We need a double sheet-film holder for 3 1/4 x 4 1/4 in press and view cameras: two sheets, one per side, each behind its own dark slide, and you turn the holder over for the second shot. Photographers buy these by the dozen and work fast outdoors, so plan on 20,000 a year. They load by feel in a darkroom, without tools, and must see at a glance which sheet has been exposed. A slide left out in full sun mustn't fog the film.

It has to fit existing spring backs (ANSI Z38.1.51). Body 101.6 ± 0.4 mm wide and 13.2 ± 0.2 mm thick over the seating faces. Each side has a locating rib, its holding flank 123.4 mm from the foot, standing 0.5 to 1.2 mm above the seating face. Film surface 5.00 ± 0.18 mm below that face. Some repairers gauge to the empty bed instead, and I'd like that reading inside the limits too. Film is 81.0 to 81.8 mm wide, 107 mm long, 0.2 mm thick. Picture at least 79 mm wide and 90 mm long. The spring back presses with up to 40 N. Keep it under 175 mm overall and under 170 g, because people carry a dozen.

A slide should pull with less than 10 N and stay wherever it's left. In the bag it must be secured against a 50 N tug, and people will slam it home with 50 N. We're an ordinary camera-accessory maker: woodworking, presswork, light machining, painting and hand assembly in house, with outside suppliers for mouldings, castings, extrusions, springs, plastics, textiles and fasteners.

# The design

**Thirteen millimetres, shared by two films**

The thickness budget comes first. Two film surfaces 5.00 mm below faces 13.2 mm apart leave 3.2 mm between them, and the films take 0.4 mm of that. The empty-bed reading pulls the other way, since the bed lies a film's thickness deeper. I aim the film at 4.95 mm and the bed at 5.15 mm, so both fall inside 4.82 to 5.18. The beds are then 2.9 mm apart: a 2.2 mm middle wall, two 0.3 mm metal sheaths and two 0.05 mm glue lines.

What sets the depth is the distance from the seating face to the groove that holds the wall. A frame moulded in two halves is the obvious alternative. It would have to stay flat to a few hundredths over 143 mm, with deep inward-facing grooves in 9 mm rails, and I'd only know after cutting the tool. Cherry rails can be faced and grooved from one zero on the same machine, which holds ± 0.05 mm. So the frame is wood: two side rails, a foot bar and a head bar. The bars' grain runs across the holder, so damp changes the 101.6 mm width little.

**Holding a sheet flat, and getting it in**

Channels cut in the wood would need a slot about 0.35 mm high, which splinters and swells shut. Instead each side gets a soft steel sheath with its long edges folded over. The channel is 82.2 mm wide and the lips stand 79.2 mm apart. An 81.0 mm sheet pushed hard to one side still has 0.3 mm under the far lip, and an 81.8 mm sheet has 0.4 mm of play.

Film could be bowed in through the picture window, but that means tucking an 81.5 mm sheet under lips 79.2 mm apart, by feel, without a crease. Loading through the slide's slot would drag the emulsion over the light seal. So the foot opens: a flap on each side, hinged on one band of coated cloth round the foot bar. Ramps on the rails narrow the way from 84.4 to 82 mm, and each lip starts with a turned-up ear. The film's far end enters a chamfered groove in the head bar. Its near end drops behind a step in the foot bar, 0.5 mm above the bed. A recess leaves 0.85 mm under the film's end for a fingernail.

The slide bolts the flap. Its tip runs 6.2 mm into a groove there, so a flap can't open while its slide is home.

**Keeping sun out of an open slot**

With the slide out, the head has a slot 89 mm wide. A fixed thick felt would take a set, because the slide sits in it for months. A spring must close it. One plain leaf would be pushed off the slot along its whole length when a slide enters corner first, so I use a comb of 25 fingers in 0.1 mm stainless strip, carrying 1 mm felt, in a pocket below the slide. The fingers deflect about 1.2 mm. A finger 1.5 mm wide and 7.2 mm long then gives 3EIδ/L³ ≈ 0.22 N, and all of them about 6 N. Bending stress is 3Eδt/2L² ≈ 640 MPa, which hard 301 strip carries. A 0.5 mm felt liner above and a felt pad at each edge close the rest.

Above the slot goes a cover that also carries the camera's rib. A folded sheet cover would give a soft, rounded rib. An extruded aluminium profile gives a steep flank at 123.4 mm and a 1.2 mm plate in one piece. The plate lies 0.3 mm below the seating face, so it can't lift the holder off its seat, and the rib stands 0.7 mm above it.

**Slides, handles, locks**

The slides are 0.6 mm black phenolic laminate, 88.6 mm wide, in grooves 0.8 mm high and 89 mm across. They clear the window after 108 mm and come right out, so the user can put them back reversed. Each handle is folded from 0.4 mm aluminium, black on one face and bright on the other, and that shows which sheet is exposed. At 96.6 mm it is wider than the slot and stops on the rails' ends.

Each lock is an L of 2 mm hardened wire, screwed 12 mm into the head bar between the handles. A quarter turn up or down lays its leg behind one handle or the other. A 50 N tug acts 4.2 mm off the shank: 210 N·mm, or 270 MPa in the plain wire. About nine tenths of that moment reaches the thread, which starts 2.5 mm into the wood. If the thread's core is as thin as its 1.4 mm pilot hole, it sees some 700 MPa, and over 830 MPa with the leg at 45 degrees. So the wire has to be hardened to class 10.9, which yields at 940 MPa; the model doesn't name a class yet.

**How each piece is made**

At 20,000 a year, dies pay for the metal parts; the wood needs only cutters and jigs.

- The bars and flaps are cross-cut from mouldings, so each keeps one section along its length before end work. The bars' tenons are as thick as the wall, so one groove height serves both, and their rounded ends fit mortises left by a 10 mm radius saw. The mortises are blind, so no light enters at the corners.
- Sheaths come from a progressive die, which needs soft steel and a hem radius over half the thickness.
- Springs are stamped with the fingers along the rolling direction, then bent.
- The brass keepers that clamp their roots are sheared from strip.
- Covers are sawn from the profile, their ramp is milled away over the rails, and they are drilled and countersunk. Slides are routed with a bevelled tip.
- Pressboard, felt and cloth are die-cut to plain outlines.
- Cover and handle rivets are headed to suit, since they must lie flush. Brads and spring rivets are bought.

**Order of assembly**

Springs, keepers and felt go on the head bar while it is open. The sheaths are glued to the pressboard wall and the foot bar's tongue under pressure, because glue thickness counts in the film's depth. That septum goes into the head bar, and both rails close on the tenons with glue and a brad at each corner. Each frame is gauged now, while its faces are still clear of flaps and covers. Where an empty bed lies more than 5.18 mm below its face, the rails are skimmed on that side until it reads 5.15 mm with new paint on. Then come pads, flaps, cloth, lined covers, locks and slides. Every holder is depth-gauged and leak-tested.

**Check against the brief**

- Width 101.6 mm, thickness 13.2 mm, rib flank 123.4 mm, rib 0.7 mm proud: met as made. How far damp swells the thickness is to be tested.
- Film depth: 4.95 mm as drawn, 4.90 mm with a 0.1 mm glue line. Add the face tolerance and 0.025 mm of groove play and it is 4.825 mm, before any variation in the pressboard or shrinkage of the rails. Met as drawn, but rails that lose just 0.5% of moisture use up the last 0.005 mm, and the film misses. Skimming can't cure a shallow film, so frames gauged near that limit have to be rejected, and the rails need the steadier wood or cut named below. A curled sheet can rise 0.15 mm in its channel, to 4.80 mm or less, and misses. A tighter channel would jam, and a middle wall 0.3 mm thinner would lower that sheet to 4.95 mm but every empty bed to 5.30 mm: before release the buyer has to say which reading comes first. Until then the model keeps the 2.2 mm wall, and assembly skims the rails to suit it.
- Empty bed: 5.15 mm as drawn. Face tolerance and groove play can take it to 5.15 + 0.05 + 0.025 = 5.225 mm, which would miss on a few holders, so those frames are skimmed back to 5.15 mm. That takes about 0.08 mm off a face that stood too high, and the thickness stays within its 0.2 mm. Met as made. Rails that swell would put the bed deeper again: cherry grows by up to 0.25% for each 1% of moisture, so some 2% more takes a 5.15 mm bed to the limit, and a bed passed nearer to it misses sooner. The rails need a steadier wood or cut before release, and the damp test has to cover this reading too.
- Picture at least 79 x 90 mm: met, 79.2 x 101.8 mm. For the first 13 mm at the foot there are no lips, so the image there runs to the film's edges, apart from the shadows of the 1 mm wide ears.
- Overall length 156 mm, mass 146 g: met.
- Spring back, 40 N: even along the edge of the 2 mm wood over a slide groove, 40 × 2.7 / (101.8 × 2² / 6) = 1.6 MPa, where cherry takes about 3.9 MPa in tension across the grain. Met.
- Slide pull: two felt faces at friction 0.3 give 2 × 0.3 × 6 = 3.6 N, and the pads bring it to an estimated 5 N. The first push through the trap may near 9 N on rough felt. To be tested, as is staying put.
- Slammed home with 50 N: about 8 MPa on the rails' end grain, or 16 if pushed at one end, and about 100 MPa in the handle if pushed at its middle. The wood takes about 49 MPa that way and the aluminium yields at about 190 MPa. Met.
- Locked slide, 50 N: the straight pull on 9.5 mm of thread is light, 50 / (π × 2 × 9.5) = 0.8 MPa. Bending is the weak spot. The wood sees about 6 × 210 / (2 × 12²) = 4.4 MPa, close to the 4.8 MPa that cherry takes in compression across the grain, and the lock's last 4.8 mm has only 1 mm of wood on each side. To be tested, for splitting and for bending at the thread. At a full quarter turn the leg also stands 1.5 mm above the face; at 45 degrees it already holds and lies below it, but the lever is then over 5 mm, so the test must cover that setting. If the wood gives, the lock needs a metal bush.
- Exposed sheet visible at a glance: met by the two-faced handle.
- Loading by feel, and no fogging in full sun: to be tested.

design.py (build123d, millimetres) builds the pieces and their assembly, and ends with product, the parts list, where each made piece names the folder of its shop programs. Its other words: bodies: what moves as one, the first standing still; joins: how the copies of a body hold; joints: a tree, each at 0 in the pose drawn; after: joints that move first; holds_by: the pair that keeps a setting, or hand, or load; lifted: off the floor for this move; flexible: thin and springy; stops: copies that meet at the end of a range; order: each copy with the way it comes from, and how far; show: about six seconds of the product at work; set: formed after fitting; comes_out: pulls right out; prop: only held or worked on; flexes: a piece that bends as the hinge; limbs: a latch, tab or flap that bends as part of its piece; yearly: how many are made in a year; spec: the ratings, loads, sizes and flows of such a product; tolerances: datums, sizes and fits that matter, by piece.

FILE: design.py
"""Double sheet-film holder, 3 1/4 x 4 1/4 in. x runs from the foot (flaps) to the head (handles); heights count from the middle plane."""
from math import atan2, cos, degrees, radians, sin, tan

from build123d import *


# Body: width, thickness and rib fit a 3 1/4 x 4 1/4 in spring back (ANSI Z38.1.51)
LENGTH, WIDTH, THICK = 143.4, 101.6, 13.2
FACE_Z = THICK / 2
RIB_X, RIB_W, RIB_H, RIB_RAMP = 123.4, 1.5, 1.0, 1.0  # RIB_X: the flank that the camera catches
WINDOW_X0, WINDOW_X1, WINDOW_W = 16, 117.8, 83.6
PLAY = 0.2

# Film: 3 1/4 x 4 1/4 in sheets, cut 81 to 81.8 wide. Their bed lies 5.15 below each face and their surface 4.95,
# both within the standard's 5.00 +- 0.18
FILM_L, FILM_W, FILM_T, EXPOSED_W = 107, 81.5, 0.2, 79.2
FILM_ROOM = 108  # from the foot bar's step to the floor of the head bar's groove

# Side rails
RAIL_W = (WIDTH - WINDOW_W) / 2
INNER_W = 90  # across the notches for flaps and foot bar
NOTCH_X, ENTRY_X, ENTRY_RELIEF = 13, 29, 0.4
SEAT_Z, CORNER_R, EDGE_BREAK = 5.1, 1, 0.5
SLIDE_Z = 4.2
GROOVE, SLIDE_SPAN = 0.8, 89  # the slide grooves' height; all grooves' floors run on into the head's notches without a step
GROOVE_Z0, GROOVE_Z1 = SLIDE_Z - GROOVE / 2, SLIDE_Z + GROOVE / 2
FOOT_NOTCH_Y, HEAD_NOTCH_Y = (WIDTH - INNER_W) / 2, (WIDTH - SLIDE_SPAN) / 2  # from the outer face
GUIDE_W, GUIDE_X0, GUIDE_X1 = 82, 17, 27  # ramps below the slides steer the film into its channels
GUIDE_Y = (WIDTH - GUIDE_W) / 2

# Frame joints: blind mortises, sunk by the saw that cuts the middle groove, so that no light gets in at the ends
MORTISE_R = 10
FOOT_MORTISE, HEAD_MORTISE = (11.5, 4, 48.8), (15.5, 0, 48.2)  # middle along its bar, straight length, floor from the holder's middle
BRAD_XS, BRAD_HEAD = (12.8, 136.6), (0.8, 1.4, 0.8)
BRAD_D, BRAD_L, BRAD_PILOT, PILOT_DEPTH = 0.8, 12, 0.7, 7  # rails and tenons are piloted

# Septum: two hemmed sheaths on a spacer that is glued into the frame all round
SPACER_T, SHEATH_T, CHANNEL_H, CHANNEL_W = 2.2, 0.3, 0.35, 82.2
GLUE_T = 0.05  # under each sheath, pressed to 0.1 at most: it counts in the film's depth
MIDDLE_GROOVE = round(SPACER_T + 0.05, 2)  # spacer and tenons are a push fit: it centres the film beds
SHEATH_X, SHEATH_L, SHEATH_W = NOTCH_X + PLAY, FILM_ROOM - 2 * PLAY, GUIDE_W - 3 * PLAY
BED_Z = SPACER_T / 2 + GLUE_T + SHEATH_T
HEM_X0, HEM_X1 = ENTRY_X + PLAY - SHEATH_X, WINDOW_X1 - PLAY - SHEATH_X
HEM_Y = (CHANNEL_W - CHANNEL_H) / 2
HEM = [(180, CHANNEL_H / 2), HEM_Y - EXPOSED_W / 2]
EAR, EAR_W = [0.6, (25, 0.6), 2.2], 1  # each lip starts turned up, to gather the film

# Hinge cloth, foot bar and flaps. Flaps and cloth are flush with the rails, so the camera's seat is shut at the foot
CLOTH_T, CLOTH_BAND, CLOTH_R = 0.3, 3.8, 1
FLAP_W, FLAP_NOSE_W = INNER_W - 2 * PLAY, WINDOW_W + 2 * ENTRY_RELIEF - 2 * PLAY
HEEL_X, HEEL_Z, STEP_Z, TONGUE_X = 4.5, 2.8, BED_Z + 0.5, 21  # light step and film stop
LIP_Z = BED_Z + FILM_T + PLAY  # the lip over the film's end
FLAP_GROOVE, FLAP_GROOVE_X, LEAD_IN = 1, 8.5, 0.3  # takes the slide's tip, even if the flap sits high
RECESS_D, RECESS_Z = 12, 0.6  # in foot bar and sheath: a fingernail gets 5 mm under the film
CLOTH_LEG = CLOTH_BAND - CLOTH_T - CLOTH_R
CLOTH = [CLOTH_LEG, (90, CLOTH_R), 2 * (FACE_Z - CLOTH_T - CLOTH_R), (90, CLOTH_R), CLOTH_LEG]

# Head bar and light trap (x from the window's end). Felt closes the slot all round: a strip on spring fingers below the slide,
# a liner above it, a pad at each edge. The fingers press with about 6 N, so the slide takes about 5 N to pull
HEAD_L = LENGTH - WINDOW_X1
FILM_GROOVE_L, FILM_GROOVE_Z, FILM_LEAD_IN = NOTCH_X + FILM_ROOM - WINDOW_X1, BED_Z + 0.5, 0.8
SPACER_GROOVE_L, SPACER_LEAD_IN, MOUTH_LEAD_IN = FILM_GROOVE_L + 1.4, 0.2, 0.5
SPACER_L, SPACER_W = WINDOW_X1 + SPACER_GROOVE_L - PLAY - TONGUE_X, SLIDE_SPAN - PLAY
POCKET_X0, POCKET_X1, POCKET_Z = 5.8, 18.4, 2
TRAP_W, NIP = SLIDE_SPAN - 2 * PLAY, 0.3  # NIP: how far slide, strip and liner press into each pad; more than the slide can shift
PAD_T, PAD_L, PAD_H = 1.5, POCKET_X1 - POCKET_X0, 3.5
PAD_X, PAD_Y = WINDOW_X1 + POCKET_X0, TRAP_W / 2 - NIP + PAD_T  # its back is let 1 mm into the rail
PAD_SEAT_L, PAD_SEAT_R = PAD_L + 2, 1.5
SPRING_T, SPRING_ROOT, SPRING_R, SPRING_W = 0.1, 4.3, 1, TRAP_W - 1
KEEPER_T, KEEPER_L = 0.5, 4.2  # holds the spring's root down between the rivets
SPRING_RISE, SPRING_FREE = 7.5, 9  # degrees under the slide, and how much further the free fingers rise
FINGERS, FINGER_L, FINGER_PITCH, FINGER_GAP, FINGER_START = 25, 7.6, 3.5, 2, 0.5
SPRING_X = POCKET_X1 - PLAY
SPRING = [SPRING_ROOT, (SPRING_RISE, SPRING_R), FINGER_L]
SPRING_RIVET_D, SPRING_RIVET_X, SPRING_RIVET_YS = 1.4, KEEPER_L / 2, (-36, -12, 12, 36)
SPRING_HOLE, SPRING_GRIP = SPRING_RIVET_D + 0.1, 2 * (POCKET_Z + SPRING_T + KEEPER_T)
SEAL_T = 1
RAMP_L, RAMP_H, RAMP_LAND = 2, 0.4, 0.5  # under the cover's edge: leads the slide's tip past the liner's end
LINER_T, LINER_X = SEAT_Z - GROOVE_Z1, 1.5
LINER_L = HEAD_L - RAMP_L - LINER_X

# Trap covers: a sawn profile, riveted through the rails
COVER_W, COVER_T, COVER_EDGE_R, RIB_R = 100.6, 1.2, 0.8, 0.4
FLANK, RIB_TOP = RIB_X - WINDOW_X1, COVER_T + RIB_H
RIVET_D, COVER_RIVET_HEAD = 1.4, 2.5
RIVET_HOLE, RIVET_SUNK = RIVET_D + 0.1, 0.05
COVER_SINK, COVER_RIVET_Z = COVER_RIVET_HEAD + 2 * RIVET_SUNK, SEAT_Z + COVER_T - RIVET_SUNK
COVER_RIVET_XS, COVER_RIVET_Y = (8, 22.9), 47.9  # x from the window's end
COVER_RIVETS = [(x, side * COVER_RIVET_Y) for x in COVER_RIVET_XS for side in (-1, 1)]

# Dark slides and their handles, riveted flush through both jaws
HANDLE_W, HANDLE_T, HANDLE_GAP, HANDLE_GRIP = 96.6, 0.4, 0.4, 4
LOOP_R, FLARE, FLARE_R = 1.4, 25, 3
SLIDE_T, SLIDE_W = 0.6, TRAP_W
SLIDE_X, SLIDE_CORNER_R, SLIDE_BEVEL = FLAP_GROOVE_X + 1.3, 3, 0.2  # the tip
TIP_W, TIP_TAPER = SLIDE_W - 1, 4  # it widens at this angle, and its bevel runs out before the edges that rub the pads
HANDLE_X = LENGTH + HANDLE_GAP
SLIDE_L = HANDLE_X + HANDLE_GRIP + 2 - SLIDE_X
HANDLE_RIVET_X, HANDLE_RIVET_YS, HANDLE_RIVET_HEAD = 2.7, (-32, 32), 1.9
HANDLE_SINK, HANDLE_RIVET_Z = HANDLE_RIVET_HEAD + 2 * RIVET_SUNK, SLIDE_T / 2 + HANDLE_T - RIVET_SUNK
FLARE_L = (LOOP_R * cos(radians(FLARE)) - SLIDE_T / 2 - (FLARE_R + HANDLE_T) * (1 - cos(radians(FLARE)))) / sin(radians(FLARE))
HANDLE = [HANDLE_GRIP, (-FLARE, FLARE_R), FLARE_L, (180 + 2 * FLARE, LOOP_R), FLARE_L, (-FLARE, FLARE_R), HANDLE_GRIP]

# Slide locks: a quarter turn lays the leg behind either handle
LOCK_D, LOCK_Y, LOCK_OUT, LOCK_R, LOCK_BEND, LOCK_LEG, LOCK_CHAMFER = 2, 31.5, 7.7, 3, 80, 5.6, 0.3
LOCK_IN, LOCK_PLAIN = 12, 2.5  # as deep as it stands out, its tip in wood that the keepers clamp; the plain shank takes bending off the thread
LOCK_PITCH, LOCK_PILOT = 0.9, 1.4  # a wood thread that cuts its own way

RIB_Z = SEAT_Z + RIB_TOP
LEAN = degrees(atan2(RIB_Z - FACE_Z, RIB_X - RIB_W))
MIDDLE = Pos(0, 0, FACE_Z) * Rot(0, -LEAN, 0)


def patch(u0, u1, v0, v1, mode=Mode.ADD):
    """A rectangle between two corners, in the open sketch."""
    with Locations((u0, v0)):
        Rectangle(u1 - u0, v1 - v0, align=Align.MIN, mode=mode)


def slot(straight, radius, mode=Mode.ADD):
    """What a round cutter sweeps along x, in the open sketch."""
    return SlotCenterToCenter(straight, 2 * radius, mode=mode) if straight else Circle(radius, mode=mode)


def folded(path, thickness):
    """Section of a folded strip that starts along +x, underside at 0. path: straight lengths and (angle, inside radius)."""
    with BuildSketch() as section:
        with BuildLine():
            point, heading = Vector(0, thickness / 2), Vector(1, 0)
            for step in path:
                if isinstance(step, tuple):
                    edge = JernArc(point, heading, step[1] + thickness / 2, step[0])
                    heading = heading.rotate(Axis.Z, step[0])
                else:
                    edge = Line(point, point + heading * step)
                point = edge @ 1
        trace(line_width=thickness)
    return section.sketch


def cut_tenons(span, mortise, brad_x):
    """A shouldered and piloted tenon on both ends of the open bar; span: between the shoulders."""
    x, straight, floor = mortise
    with BuildSketch() as waste:
        patch(0, HEAD_L, span / 2, WIDTH / 2)
        with Locations((x, floor - MORTISE_R)):
            slot(straight, MORTISE_R - PLAY, Mode.SUBTRACT)
        mirror(about=Plane.XZ)
    extrude(waste.sketch, FACE_Z, both=True, mode=Mode.SUBTRACT)
    with Locations(*[(HEAD_L / 2, y * (span + RAIL_W) / 2, z * (SPACER_T + THICK) / 2) for y in (-1, 1) for z in (-1, 1)]):
        Box(HEAD_L, RAIL_W, THICK, mode=Mode.SUBTRACT)
    with Locations(*[Plane((brad_x, y * floor, 0), z_dir=(0, y, 0)) for y in (-1, 1)]):
        Hole(BRAD_PILOT / 2, PILOT_DEPTH)


def make_side_rail():
    """The outer face is y = 0."""
    entry_y = RAIL_W - ENTRY_RELIEF
    with BuildPart() as rail:
        with BuildSketch() as plan:
            patch(0, LENGTH, 0, RAIL_W)
            fillet(plan.vertices().group_by(Axis.Y)[0], CORNER_R)
            patch(0, NOTCH_X, FOOT_NOTCH_Y, RAIL_W, Mode.SUBTRACT)
            patch(0, ENTRY_X, entry_y, RAIL_W, Mode.SUBTRACT)
            patch(WINDOW_X1, LENGTH, HEAD_NOTCH_Y, RAIL_W, Mode.SUBTRACT)
        extrude(amount=FACE_Z, both=True)
        chamfer(rail.edges().filter_by(Axis.X).group_by(Axis.Y)[0], EDGE_BREAK)
        with BuildSketch():  # film guide
            Polygon((GUIDE_X0, entry_y), (ENTRY_X, entry_y), (ENTRY_X, GUIDE_Y), (GUIDE_X1, GUIDE_Y), align=None)
        extrude(amount=GROOVE_Z0, both=True)
        with BuildSketch(Plane.YZ):  # grooves
            patch(HEAD_NOTCH_Y, GUIDE_Y, -MIDDLE_GROOVE / 2, MIDDLE_GROOVE / 2)
            patch(HEAD_NOTCH_Y, GUIDE_Y, GROOVE_Z0, GROOVE_Z1)
            mirror(about=Plane.XZ)
        extrude(amount=LENGTH, mode=Mode.SUBTRACT)
        with BuildSketch():  # mortises
            for bar_x, (x, straight, floor) in ((0, FOOT_MORTISE), (WINDOW_X1, HEAD_MORTISE)):
                with Locations((bar_x + x, WIDTH / 2 - floor + MORTISE_R)):
                    slot(straight, MORTISE_R)
        extrude(amount=MIDDLE_GROOVE / 2, both=True, mode=Mode.SUBTRACT)
        with BuildSketch(Plane.XZ):  # seats for the covers
            patch(WINDOW_X1, LENGTH, SEAT_Z, FACE_Z)
            mirror(about=Plane.XZ)
        extrude(amount=-RAIL_W, mode=Mode.SUBTRACT)
        for side in (-1, 1):  # seats for the pads
            with BuildSketch(Plane.XY.offset(side * POCKET_Z)), Locations((PAD_X + PAD_L / 2, WIDTH / 2 - PAD_Y + PAD_SEAT_R)):
                SlotOverall(PAD_SEAT_L, 2 * PAD_SEAT_R)
            extrude(amount=side * FACE_Z, mode=Mode.SUBTRACT)
        with Locations(*[(WINDOW_X1 + x, WIDTH / 2 - COVER_RIVET_Y) for x in COVER_RIVET_XS]):
            Hole(RIVET_HOLE / 2)
        with Locations(Plane.XZ), Locations(*[(x, 0) for x in BRAD_XS]):
            Hole(BRAD_PILOT / 2)
    return rail.part


def make_foot_bar():
    with BuildPart() as bar:
        with BuildSketch(Plane.XZ):
            patch(CLOTH_T, HEEL_X, -HEEL_Z, HEEL_Z)
            patch(HEEL_X, NOTCH_X, -STEP_Z, STEP_Z)
            patch(NOTCH_X, TONGUE_X, -SPACER_T / 2, SPACER_T / 2)
        extrude(amount=WIDTH / 2, both=True)
        cut_tenons(INNER_W, FOOT_MORTISE, BRAD_XS[0])
        with Locations(*[(NOTCH_X, 0, side * (RECESS_Z + THICK / 2)) for side in (-1, 1)]):
            Cylinder(RECESS_D / 2, THICK, mode=Mode.SUBTRACT)
    return bar.part


def make_head_bar():
    with BuildPart() as bar:
        with BuildSketch(Plane.XZ) as section:
            patch(0, HEAD_L, 0, GROOVE_Z0)
            patch(0, FILM_GROOVE_L, 0, FILM_GROOVE_Z, Mode.SUBTRACT)
            patch(0, SPACER_GROOVE_L, 0, MIDDLE_GROOVE / 2, Mode.SUBTRACT)
            patch(POCKET_X0, POCKET_X1, POCKET_Z, GROOVE_Z0, Mode.SUBTRACT)
            for corner, size in (((0, FILM_GROOVE_Z), FILM_LEAD_IN), ((FILM_GROOVE_L, MIDDLE_GROOVE / 2), SPACER_LEAD_IN), ((HEAD_L, GROOVE_Z0), MOUTH_LEAD_IN)):
                chamfer(section.vertices().sort_by_distance(corner)[0], size)
            mirror(about=Plane.XZ)
        extrude(amount=WIDTH / 2, both=True)
        cut_tenons(SLIDE_SPAN, HEAD_MORTISE, BRAD_XS[1] - WINDOW_X1)
        with Locations(*[(SPRING_X - SPRING_RIVET_X, y) for y in SPRING_RIVET_YS]):
            Hole(SPRING_HOLE / 2)
        with Locations(Plane.YZ.offset(HEAD_L)), GridLocations(2 * LOCK_Y, 0, 2, 1):
            CounterBoreHole(LOCK_PILOT / 2, LOCK_D / 2, LOCK_PLAIN + 0.5, LOCK_IN + 1)
    return bar.part


def make_flap():
    with BuildPart() as flap:
        with BuildSketch(Plane.XZ) as section:
            patch(CLOTH_T, WINDOW_X0, HEEL_Z, FACE_Z)
            patch(HEEL_X + PLAY, WINDOW_X0, STEP_Z, HEEL_Z)
            patch(NOTCH_X + PLAY, WINDOW_X0, LIP_Z, STEP_Z)
            patch(CLOTH_T, CLOTH_BAND + PLAY, FACE_Z - CLOTH_T, FACE_Z, Mode.SUBTRACT)
            fillet(section.vertices().group_by(Axis.X)[0].sort_by(Axis.Y)[-1], CLOTH_R)
            patch(FLAP_GROOVE_X, WINDOW_X0, GROOVE_Z1 - FLAP_GROOVE, GROOVE_Z1, Mode.SUBTRACT)
            chamfer(section.vertices().group_by(Axis.X)[-1].sort_by(Axis.Y)[1:3], LEAD_IN)
        extrude(amount=FLAP_W / 2, both=True)
        with BuildSketch():  # stepped ends
            patch(NOTCH_X - PLAY, WINDOW_X0, FLAP_NOSE_W / 2, FLAP_W / 2)
            mirror(about=Plane.XZ)
        extrude(amount=FACE_Z, mode=Mode.SUBTRACT)
    return flap.part


def make_strip(path, thickness, width):
    """A folded strip, its bends along y."""
    with BuildPart() as strip:
        with BuildSketch(Plane.XZ):
            add(folded(path, thickness))
        extrude(amount=width / 2, both=True)
    return strip.part


def make_hinge_cloth():
    return make_strip(CLOTH, CLOTH_T, FLAP_W)


def make_slide_handle():
    with BuildPart() as handle:
        add(make_strip(HANDLE, HANDLE_T, HANDLE_W))
        for face in (Plane.XY.reverse(), Plane.XY.offset(SLIDE_T + 2 * HANDLE_T)):
            with Locations(face), Locations(*[(HANDLE_RIVET_X, y) for y in HANDLE_RIVET_YS]):
                CounterSinkHole(RIVET_HOLE / 2, HANDLE_SINK / 2, counter_sink_angle=90)
    return handle.part


def make_finger_spring():
    with BuildPart() as spring:
        add(make_strip(SPRING, SPRING_T, SPRING_W))
        with BuildSketch():
            with Locations((SPRING_ROOT + FINGER_START + FINGER_L, 0)), GridLocations(0, FINGER_PITCH, 1, FINGERS - 1):
                SlotOverall(2 * FINGER_L, FINGER_GAP)
        extrude(amount=FACE_Z, mode=Mode.SUBTRACT)
        with Locations(*[(SPRING_RIVET_X, y) for y in SPRING_RIVET_YS]):
            Hole(SPRING_HOLE / 2)
    return spring.part


def make_film_sheath():
    with BuildPart() as sheath:
        with BuildSketch():
            patch(0, SHEATH_L, 0, SHEATH_W / 2)
            patch(HEM_X0, HEM_X1, 0, HEM_Y)
            Circle(RECESS_D / 2, mode=Mode.SUBTRACT)
        extrude(amount=SHEATH_T)
        with BuildSketch(Plane.YZ.offset(HEM_X0)), Locations((HEM_Y, 0)):
            add(folded(HEM, SHEATH_T))
        extrude(amount=HEM_X1 - HEM_X0)
        with BuildSketch(Plane((HEM_X0, EXPOSED_W / 2, SHEATH_T + CHANNEL_H), x_dir=(-1, 0, 0), z_dir=(0, 1, 0))):
            add(folded(EAR, SHEATH_T))
        extrude(amount=EAR_W)
        mirror(about=Plane.XZ)
    return sheath.part


def make_sheet(length, width, thickness):
    with BuildPart() as sheet:
        Box(length, width, thickness, align=(Align.MIN, Align.CENTER, Align.MIN))
    return sheet.part


def make_spacer():
    return make_sheet(SPACER_L, SPACER_W, SPACER_T)


def make_seal_strip():
    return make_sheet(FINGER_L, TRAP_W, SEAL_T)


def make_cover_liner():
    return make_sheet(LINER_L, TRAP_W, LINER_T)


def make_corner_pad():
    return make_sheet(PAD_L, PAD_H, PAD_T)


def make_spring_keeper():
    with BuildPart() as keeper:
        add(make_sheet(KEEPER_L, SPRING_W, KEEPER_T))
        with Locations(*[(SPRING_RIVET_X, y) for y in SPRING_RIVET_YS]):
            Hole(SPRING_HOLE / 2)
    return keeper.part


def make_film():
    return make_sheet(FILM_L, FILM_W, FILM_T)


def make_trap_cover():
    with BuildPart() as cover:
        with BuildSketch(Plane.XZ) as section:
            Polygon((0, 0), (HEAD_L, 0), (HEAD_L, COVER_T), (FLANK, COVER_T), (FLANK, RIB_TOP), (FLANK - RIB_W, RIB_TOP),
                    (FLANK - RIB_W - RIB_RAMP, COVER_T), (0, COVER_T), align=None)
            fillet(section.vertices().group_by(Axis.X)[-1].sort_by(Axis.Y)[-1], COVER_EDGE_R)
            fillet(section.vertices().group_by(Axis.Y)[-1], RIB_R)
        extrude(amount=COVER_W / 2, both=True)
        with BuildSketch(Plane.XZ), Locations((HEAD_L - RAMP_L, 0)):  # the ramp, between the rails
            Polygon((0, 0), (0, -RAMP_H), (RAMP_LAND, -RAMP_H), (RAMP_L, 0), align=None)
        extrude(amount=TRAP_W / 2, both=True)
        with Locations(*[(x, y, COVER_T) for x, y in COVER_RIVETS]):
            CounterSinkHole(RIVET_HOLE / 2, COVER_SINK / 2, counter_sink_angle=90)
    return cover.part


def make_dark_slide():
    spread = TIP_W / 2 + SLIDE_L * tan(radians(TIP_TAPER))
    with BuildPart() as slide:
        with BuildSketch() as plan:
            Polygon((0, -TIP_W / 2), (SLIDE_L, -spread), (SLIDE_L, spread), (0, TIP_W / 2), align=None)
            fillet(plan.vertices().group_by(Axis.X)[0], SLIDE_CORNER_R)
        extrude(amount=SLIDE_T)
        chamfer(slide.edges().filter_by(Axis.Y).group_by(Axis.X)[0], SLIDE_BEVEL)
        add(make_sheet(SLIDE_L, SLIDE_W, SLIDE_T), mode=Mode.INTERSECT)
        with Locations(*[(HANDLE_X + HANDLE_RIVET_X - SLIDE_X, y) for y in HANDLE_RIVET_YS]):
            Hole(RIVET_HOLE / 2)
    return slide.part


def make_slide_lock():
    """The shank leaves the wood at the origin."""
    with BuildPart() as lock:
        with BuildLine():
            shank = Line((-LOCK_IN, 0), (LOCK_OUT, 0))
            bend = JernArc(shank @ 1, shank % 1, LOCK_R, LOCK_BEND)
            PolarLine(bend @ 1, LOCK_LEG, LOCK_BEND)
        with BuildSketch(Plane.YZ.offset(-LOCK_IN)):
            Circle(LOCK_D / 2)
        sweep()
        chamfer(lock.faces().filter_by(GeomType.PLANE).edges(), LOCK_CHAMFER)
    return lock.part

def make_brad():
    with BuildPart() as brad:
        Box(*BRAD_HEAD, align=(Align.CENTER, Align.CENTER, Align.MAX))
        Cylinder(BRAD_D / 2, BRAD_L, align=(Align.CENTER, Align.CENTER, Align.MAX))
    return brad.part


def make_flush_rivet(head_d, top):
    """As set: countersunk and flush at both ends."""
    shank, head = RIVET_D / 2, head_d / 2
    with BuildPart() as rivet:
        with BuildSketch(Plane.XZ):
            Polygon((0, 0), (shank, 0), (shank, top - head + shank), (head, top), (0, top), align=None)
            mirror(about=Plane.XZ)
        revolve(axis=Axis.Z)
    return rivet.part

def make_cover_rivet():
    return make_flush_rivet(COVER_RIVET_HEAD, COVER_RIVET_Z)


def make_handle_rivet():
    return make_flush_rivet(HANDLE_RIVET_HEAD, HANDLE_RIVET_Z)


def make_spring_rivet():
    d = SPRING_RIVET_D
    with BuildPart() as rivet:
        with BuildSketch(Plane.XZ):
            with BuildLine():
                Polyline((0, 0.6 * d), (0, -SPRING_GRIP - 0.6 * d))
                RadiusArc((0, 0.6 * d), (0.875 * d, 0), d)
                Polyline((0.875 * d, 0), (d / 2, 0), (d / 2, -SPRING_GRIP), (0.875 * d, -SPRING_GRIP))
                RadiusArc((0.875 * d, -SPRING_GRIP), (0, -SPRING_GRIP - 0.6 * d), d)
            make_face()
        revolve(axis=Axis.Z)
    return rivet.part


if __name__ == "__main__":
    sides = [MIDDLE, MIDDLE * Rot(180, 0, 0)]  # the holder is the same when turned over
    rail, flap, sheath, cover, liner = make_side_rail(), make_flap(), make_film_sheath(), make_trap_cover(), make_cover_liner()
    spring, seal, slide, handle, lock = make_finger_spring(), make_seal_strip(), make_dark_slide(), make_slide_handle(), make_slide_lock()
    brad, cover_rivet, spring_rivet, film = make_brad(), make_cover_rivet(), make_spring_rivet(), make_film()
    keeper, pad, handle_rivet = make_spring_keeper(), make_corner_pad(), make_handle_rivet()
    on_edge = Rot(90, 0, 0) * Pos(0, 0, -PAD_T / 2)
    on_floor = Pos(WINDOW_X1 + SPRING_X, 0, POCKET_Z) * Rot(0, 0, 180)
    on_fingers = on_floor * Pos(SPRING_ROOT, 0, SPRING_T + SPRING_R) * Rot(0, -SPRING_RISE, 0) * Pos(0, 0, -SPRING_R)
    on_slide = Pos(HANDLE_X, 0, SLIDE_Z - SLIDE_T / 2 - HANDLE_T)
    assembly = Compound(children=[
        *[side * Pos(0, -WIDTH / 2, 0) * rail for side in sides],  # Side rail
        MIDDLE * make_foot_bar(),  # Foot bar-1
        MIDDLE * Pos(WINDOW_X1, 0, 0) * make_head_bar(),  # Head bar-1
        *[side * Pos(x, -WIDTH / 2 - 0.03, 0) * Rot(90, 0, 0) * brad for side in sides for x in BRAD_XS],  # Brad
        MIDDLE * Pos(TONGUE_X, 0, -SPACER_T / 2) * make_spacer(),  # Spacer-1
        *[side * Pos(SHEATH_X, 0, BED_Z - SHEATH_T) * sheath for side in sides],  # Film sheath
        *[side * flap for side in sides],  # Flap
        MIDDLE * Pos(CLOTH_BAND, 0, -FACE_Z) * Rot(0, 0, 180) * make_hinge_cloth(),  # Hinge cloth-1
        *[side * on_floor * spring for side in sides],  # Finger spring
        *[side * on_floor * Pos(0, 0, SPRING_T) * keeper for side in sides],  # Spring keeper
        *[MIDDLE * on_floor * Pos(SPRING_RIVET_X, y, SPRING_T + KEEPER_T) * spring_rivet for y in SPRING_RIVET_YS],  # Spring rivet
        *[side * on_fingers * seal for side in sides],  # Seal strip
        *[side * Pos(PAD_X, y * (PAD_Y - PAD_T / 2), POCKET_Z + PAD_H / 2) * on_edge * pad for side in sides for y in (-1, 1)],  # Corner pad
        *[side * Pos(WINDOW_X1 + LINER_X, 0, GROOVE_Z1) * liner for side in sides],  # Cover liner
        *[side * Pos(WINDOW_X1, 0, SEAT_Z) * cover for side in sides],  # Trap cover
        *[MIDDLE * Pos(WINDOW_X1 + x, y, 0) * cover_rivet for x, y in COVER_RIVETS],  # Cover rivet
        *[side * Pos(SLIDE_X, 0, SLIDE_Z - SLIDE_T / 2) * slide for side in sides],  # Dark slide
        sides[0] * on_slide * handle,  # Upper handle-1
        sides[1] * on_slide * handle,  # Lower handle-1
        *[side * Pos(HANDLE_X + HANDLE_RIVET_X, y, SLIDE_Z) * handle_rivet for side in sides for y in HANDLE_RIVET_YS],  # Handle rivet
        *[side * Pos(LENGTH, LOCK_Y, 0) * lock for side in sides],  # Slide lock
        *[side * Pos(NOTCH_X + (FILM_ROOM - FILM_L) / 2, 0, BED_Z) * film for side in sides],  # Film
    ])

X, Y, Z = Plane(MIDDLE).x_dir, Plane(MIDDLE).y_dir, Plane(MIDDLE).z_dir
BLACK, METAL_BLACK = "#332b29 paint", "#3d3735 paint"
SLIDE_OUT = LENGTH - SLIDE_X
product = {
    "name": "Double sheet-film holder 3 1/4 x 4 1/4 in",
    "yearly": 20000,
    "pieces": {
        "Side rail": {"folder": "side_rail", "material": "cherry", "finish": BLACK},
        "Foot bar": {"folder": "foot_bar", "material": "cherry", "finish": BLACK},
        "Head bar": {"folder": "head_bar", "material": "cherry", "finish": BLACK},
        "Flap": {"folder": "flap", "material": "cherry", "finish": BLACK},
        "Hinge cloth": {"folder": "hinge_cloth", "material": "fabric", "finish": "#2d2826 fabric"},  # a coated, light-proof cloth
        "Spacer": {"folder": "spacer", "material": "card", "finish": "black card"},  # pressboard
        "Film sheath": {"folder": "film_sheath", "material": "steel DC01", "finish": "black paint"},
        "Finger spring": {"folder": "finger_spring", "material": "stainless spring steel 301", "finish": "blackened steel", "flexible": True},
        "Spring keeper": {"folder": "spring_keeper", "material": "brass C260", "finish": "brass"},
        "Seal strip": {"folder": "seal_strip", "material": "felt", "finish": "black felt"},
        "Cover liner": {"folder": "cover_liner", "material": "felt", "finish": "black felt"},
        "Corner pad": {"folder": "corner_pad", "material": "felt", "finish": "black felt"},
        "Trap cover": {"folder": "trap_cover", "material": "aluminium 6063-T6", "finish": METAL_BLACK},
        "Dark slide": {"folder": "dark_slide", "material": "phenolic laminate", "finish": "#362f2d plastic"},
        # one handle, black on one face and bright on the other: each copy has the finish of the face that lies uppermost
        "Upper handle": {"folder": "slide_handle", "material": "aluminium 5052-H32", "finish": METAL_BLACK, "inside": "aluminium"},
        "Lower handle": {"folder": "slide_handle", "material": "aluminium 5052-H32", "finish": "aluminium"},
        "Handle rivet": {"folder": "handle_rivet", "material": "brass C260", "finish": "#54443a brass", "set": True},
        "Slide lock": {"folder": "slide_lock", "material": "bolt steel 23MnB4", "finish": "#5e4536 steel",
                       "threads": [{"male": True, "d": LOCK_D, "pitch": -LOCK_PITCH, "from": [-LOCK_PLAIN, 0, 0], "to": [-LOCK_IN, 0, 0]}]},
        "Brad": {"bought": "brad nail 0.8 x 12 (21 gauge), T head, steel", "material": "mild steel wire", "finish": "blackened steel"},
        "Cover rivet": {"folder": "cover_rivet", "material": "aluminium 5052-H32", "finish": METAL_BLACK, "set": True},  # the tail is touched up with paint once set
        "Spring rivet": {"bought": "RIVET 1.4x5.2", "finish": "brass"},
        "Film": {"bought": "sheet film 3 1/4 x 4 1/4 in", "material": "acetate", "finish": "#b9b5a0 plastic", "prop": True, "flexible": True},
    },
    "bodies": {
        "frame": [],
        "upper slide": ["Dark slide-1", "Upper handle-1", "Handle rivet-1", "Handle rivet-2"],
        "lower slide": ["Dark slide-2", "Lower handle-1", "Handle rivet-3", "Handle rivet-4"],
        "lower flap": ["Flap-2"], "far lock": ["Slide lock-1"], "near lock": ["Slide lock-2"],
    },
    "joins": [
        *[[bar, f"Side rail-{n}", "glue"] for bar in ("Foot bar-1", "Head bar-1") for n in (1, 2)],
        *[["Spacer-1", other, "glue"] for other in ("Side rail-1", "Side rail-2", "Foot bar-1", "Head bar-1")],
        *[[f"Film sheath-{n}", other, "glue"] for other in ("Spacer-1", "Foot bar-1") for n in (1, 2)],
        *[["Hinge cloth-1", other, "glue"] for other in ("Foot bar-1", "Flap-1", "Flap-2")],  # left free for 0.5 mm each side of a fold
        *[[f"Seal strip-{n}", f"Finger spring-{n}", "glue"] for n in (1, 2)],
        *[[f"Cover liner-{n}", f"Trap cover-{n}", "glue"] for n in (1, 2)],
        *[[f"Corner pad-{n}", f"Side rail-{rail}", "glue"] for n, rail in enumerate((1, 2, 2, 1), 1)],
        *[[f"Brad-{n}", f"Side rail-{(n + 1) // 2}", "press"] for n in (1, 2, 3, 4)],  # nailed through the rail into the bar
        *[[f"Cover rivet-{n}", "Trap cover-2", "stake"] for n in (1, 2, 3, 4)],
        *[[f"Handle rivet-{n}", f"{side} handle-1", "stake"] for n, side in enumerate(("Upper", "Upper", "Lower", "Lower"), 1)],
    ],
    "joints": [
        *[{"name": f"{side} slide", "type": "slide", "on": "frame", "moves": f"{side} slide", "at": (MIDDLE * Pos(LENGTH, 0, up * SLIDE_Z)).position, "axis": X,
           "range": [-HANDLE_GAP, SLIDE_OUT], "comes_out": True, "holds_by": [f"Seal strip-{n}", f"Dark slide-{n}"]}
          for n, side, up in ((1, "upper", 1), (2, "lower", -1))],
        {"name": "lower flap", "type": "hinge", "on": "frame", "moves": "lower flap", "at": (MIDDLE * Pos(0, 0, -HEEL_Z)).position, "axis": Y,
         "range": [0, 180], "after": {"lower slide": 20}, "flexes": "Hinge cloth-1", "holds_by": "hand", "lifted": True},
        # in use a lock turns a quarter each way, with no stop; it can be unscrewed, or screwed in until it rubs the handles (about -180)
        *[{"name": f"{side} lock", "type": "screw", "on": "frame", "moves": f"{side} lock", "at": (MIDDLE * Pos(LENGTH, y, 0)).position, "axis": X,
           "pitch": LOCK_PITCH, "range": [-180, 360 * LOCK_IN / LOCK_PITCH], "comes_out": True, "holds_by": [f"Slide lock-{n}", "Head bar-1"], "lifted": True}
          for n, side, y in ((1, "far", LOCK_Y), (2, "near", -LOCK_Y))],
    ],
    "limbs": [
        {"name": "upper flap", "of": "Hinge cloth-1", "with": ["Flap-1"], "range": [0, 180], "after": {"upper slide": 20},
         "box": [[-1, -WIDTH, FACE_Z + HEEL_Z], [CLOTH_BAND + 1, WIDTH, THICK + 1]], "at": (MIDDLE * Pos(0, 0, HEEL_Z)).position, "axis": -Y}],
    "stops": [
        {"joint": "upper slide", "at": -HANDLE_GAP, "between": ["Upper handle-1", "Side rail-1"]},
        {"joint": "lower slide", "at": -HANDLE_GAP, "between": ["Lower handle-1", "Side rail-1"]},
        {"joint": "upper flap", "at": 0, "between": ["Flap-1", "Foot bar-1"]},
        {"joint": "lower flap", "at": 0, "between": ["Flap-2", "Foot bar-1"]},
    ],
    "order": [
        {"put": ["Head bar-1"]},
        {"put": ["Finger spring-1"], "from": Z, "travel": 10},
        {"put": ["Finger spring-2"], "from": -Z, "travel": 10},
        {"put": ["Spring keeper-1"], "from": Z, "travel": 10},
        {"put": ["Spring keeper-2"], "from": -Z, "travel": 10},
        {"put": [f"Spring rivet-{n}" for n in (1, 2, 3, 4)], "from": Z, "travel": 15},
        {"put": ["Seal strip-1"], "from": Z, "travel": 10},
        {"put": ["Seal strip-2"], "from": -Z, "travel": 10},
        {"group": "septum", "steps": [
            {"put": ["Foot bar-1"]},
            {"put": ["Film sheath-2"], "from": -Z, "travel": 10},
            {"put": ["Spacer-1"], "from": Z, "travel": 10},
            {"put": ["Film sheath-1"], "from": Z, "travel": 10}]},
        {"put": ["@septum"], "from": -X, "travel": 15},
        {"put": ["Side rail-1"], "from": -Y, "travel": 15},
        {"put": ["Side rail-2"], "from": Y, "travel": 15},
        {"put": ["Brad-1", "Brad-2"], "from": -Y, "travel": 20},
        {"put": ["Brad-3", "Brad-4"], "from": Y, "travel": 20},
        {"put": ["Corner pad-1", "Corner pad-2"], "from": Z, "travel": 10},
        {"put": ["Corner pad-3", "Corner pad-4"], "from": -Z, "travel": 10},
        {"put": ["Film-1", "Film-2"], "from": -X, "travel": 125},  # the user loads it last, bent over the foot bar with the flap open
        {"put": ["Flap-1"], "from": Z, "travel": 10},
        {"put": ["Flap-2"], "from": -Z, "travel": 10},
        {"put": ["Hinge cloth-1"], "from": -X, "travel": 10},
        *[step for n, up in ((1, 1), (2, -1)) for step in (
            {"group": f"cover {n}", "steps": [{"put": [f"Trap cover-{n}"]}, {"put": [f"Cover liner-{n}"], "from": -up * Z, "travel": 10}]},
            {"put": [f"@cover {n}"], "from": up * Z, "travel": 10})],
        {"put": [f"Cover rivet-{n}" for n in (1, 2, 3, 4)], "from": Z, "travel": 20},
        {"put": ["Slide lock-1", "Slide lock-2"], "from": X, "travel": 20},
        *[step for n, side, up in ((1, "Upper", 1), (2, "Lower", -1)) for step in (
            {"group": f"slide {n}", "steps": [
                {"put": [f"Dark slide-{n}"]},
                {"put": [f"{side} handle-1"], "from": X, "travel": 10},
                {"put": [f"Handle rivet-{2 * n - 1}", f"Handle rivet-{2 * n}"], "from": up * Z, "travel": 10}]},
            {"put": [f"@slide {n}"], "from": X, "travel": 140})],
    ],
    "show": [
        {"move": {"upper slide": 110}, "seconds": 1.4},
        {"move": {"upper flap": 150}, "seconds": 0.9},
        {"move": {"upper flap": 0}, "seconds": 0.9},
        {"move": {"upper slide": 0}, "seconds": 1.4},
        {"move": {"far lock": 90, "near lock": -90}, "seconds": 0.7},
        {"move": {"far lock": 0, "near lock": 0}, "seconds": 0.7},
    ],
    "tolerances": {"Side rail": {  # both seating faces, from the middle groove: they set the film's depth
        "datums": [[LENGTH / 2, (HEAD_NOTCH_Y + RAIL_W) / 2, -MIDDLE_GROOVE / 2], [WINDOW_X1, RAIL_W / 2, (SEAT_Z + FACE_Z) / 2], [LENGTH / 2, 0, 0]],
        "features": [{"at": [LENGTH / 2, RAIL_W / 2, up * FACE_Z], "place": 0.05} for up in (-1, 1)]}},
    "spec": {"size": [156, WIDTH, 2 * RIB_Z], "grams": 146, "loads": [
        {"on": "Slide lock-1", "newtons": 50, "way": X, "at": (MIDDLE * Pos(LENGTH + LOCK_OUT + LOCK_R, LOCK_Y + SLIDE_Z, 0)).position},  # a tug at a locked slide
        {"joint": "upper slide", "newtons": 50},  # pushed home hard
        {"on": "Side rail-1", "newtons": 40, "way": -Z}]},  # the camera's spring back
}
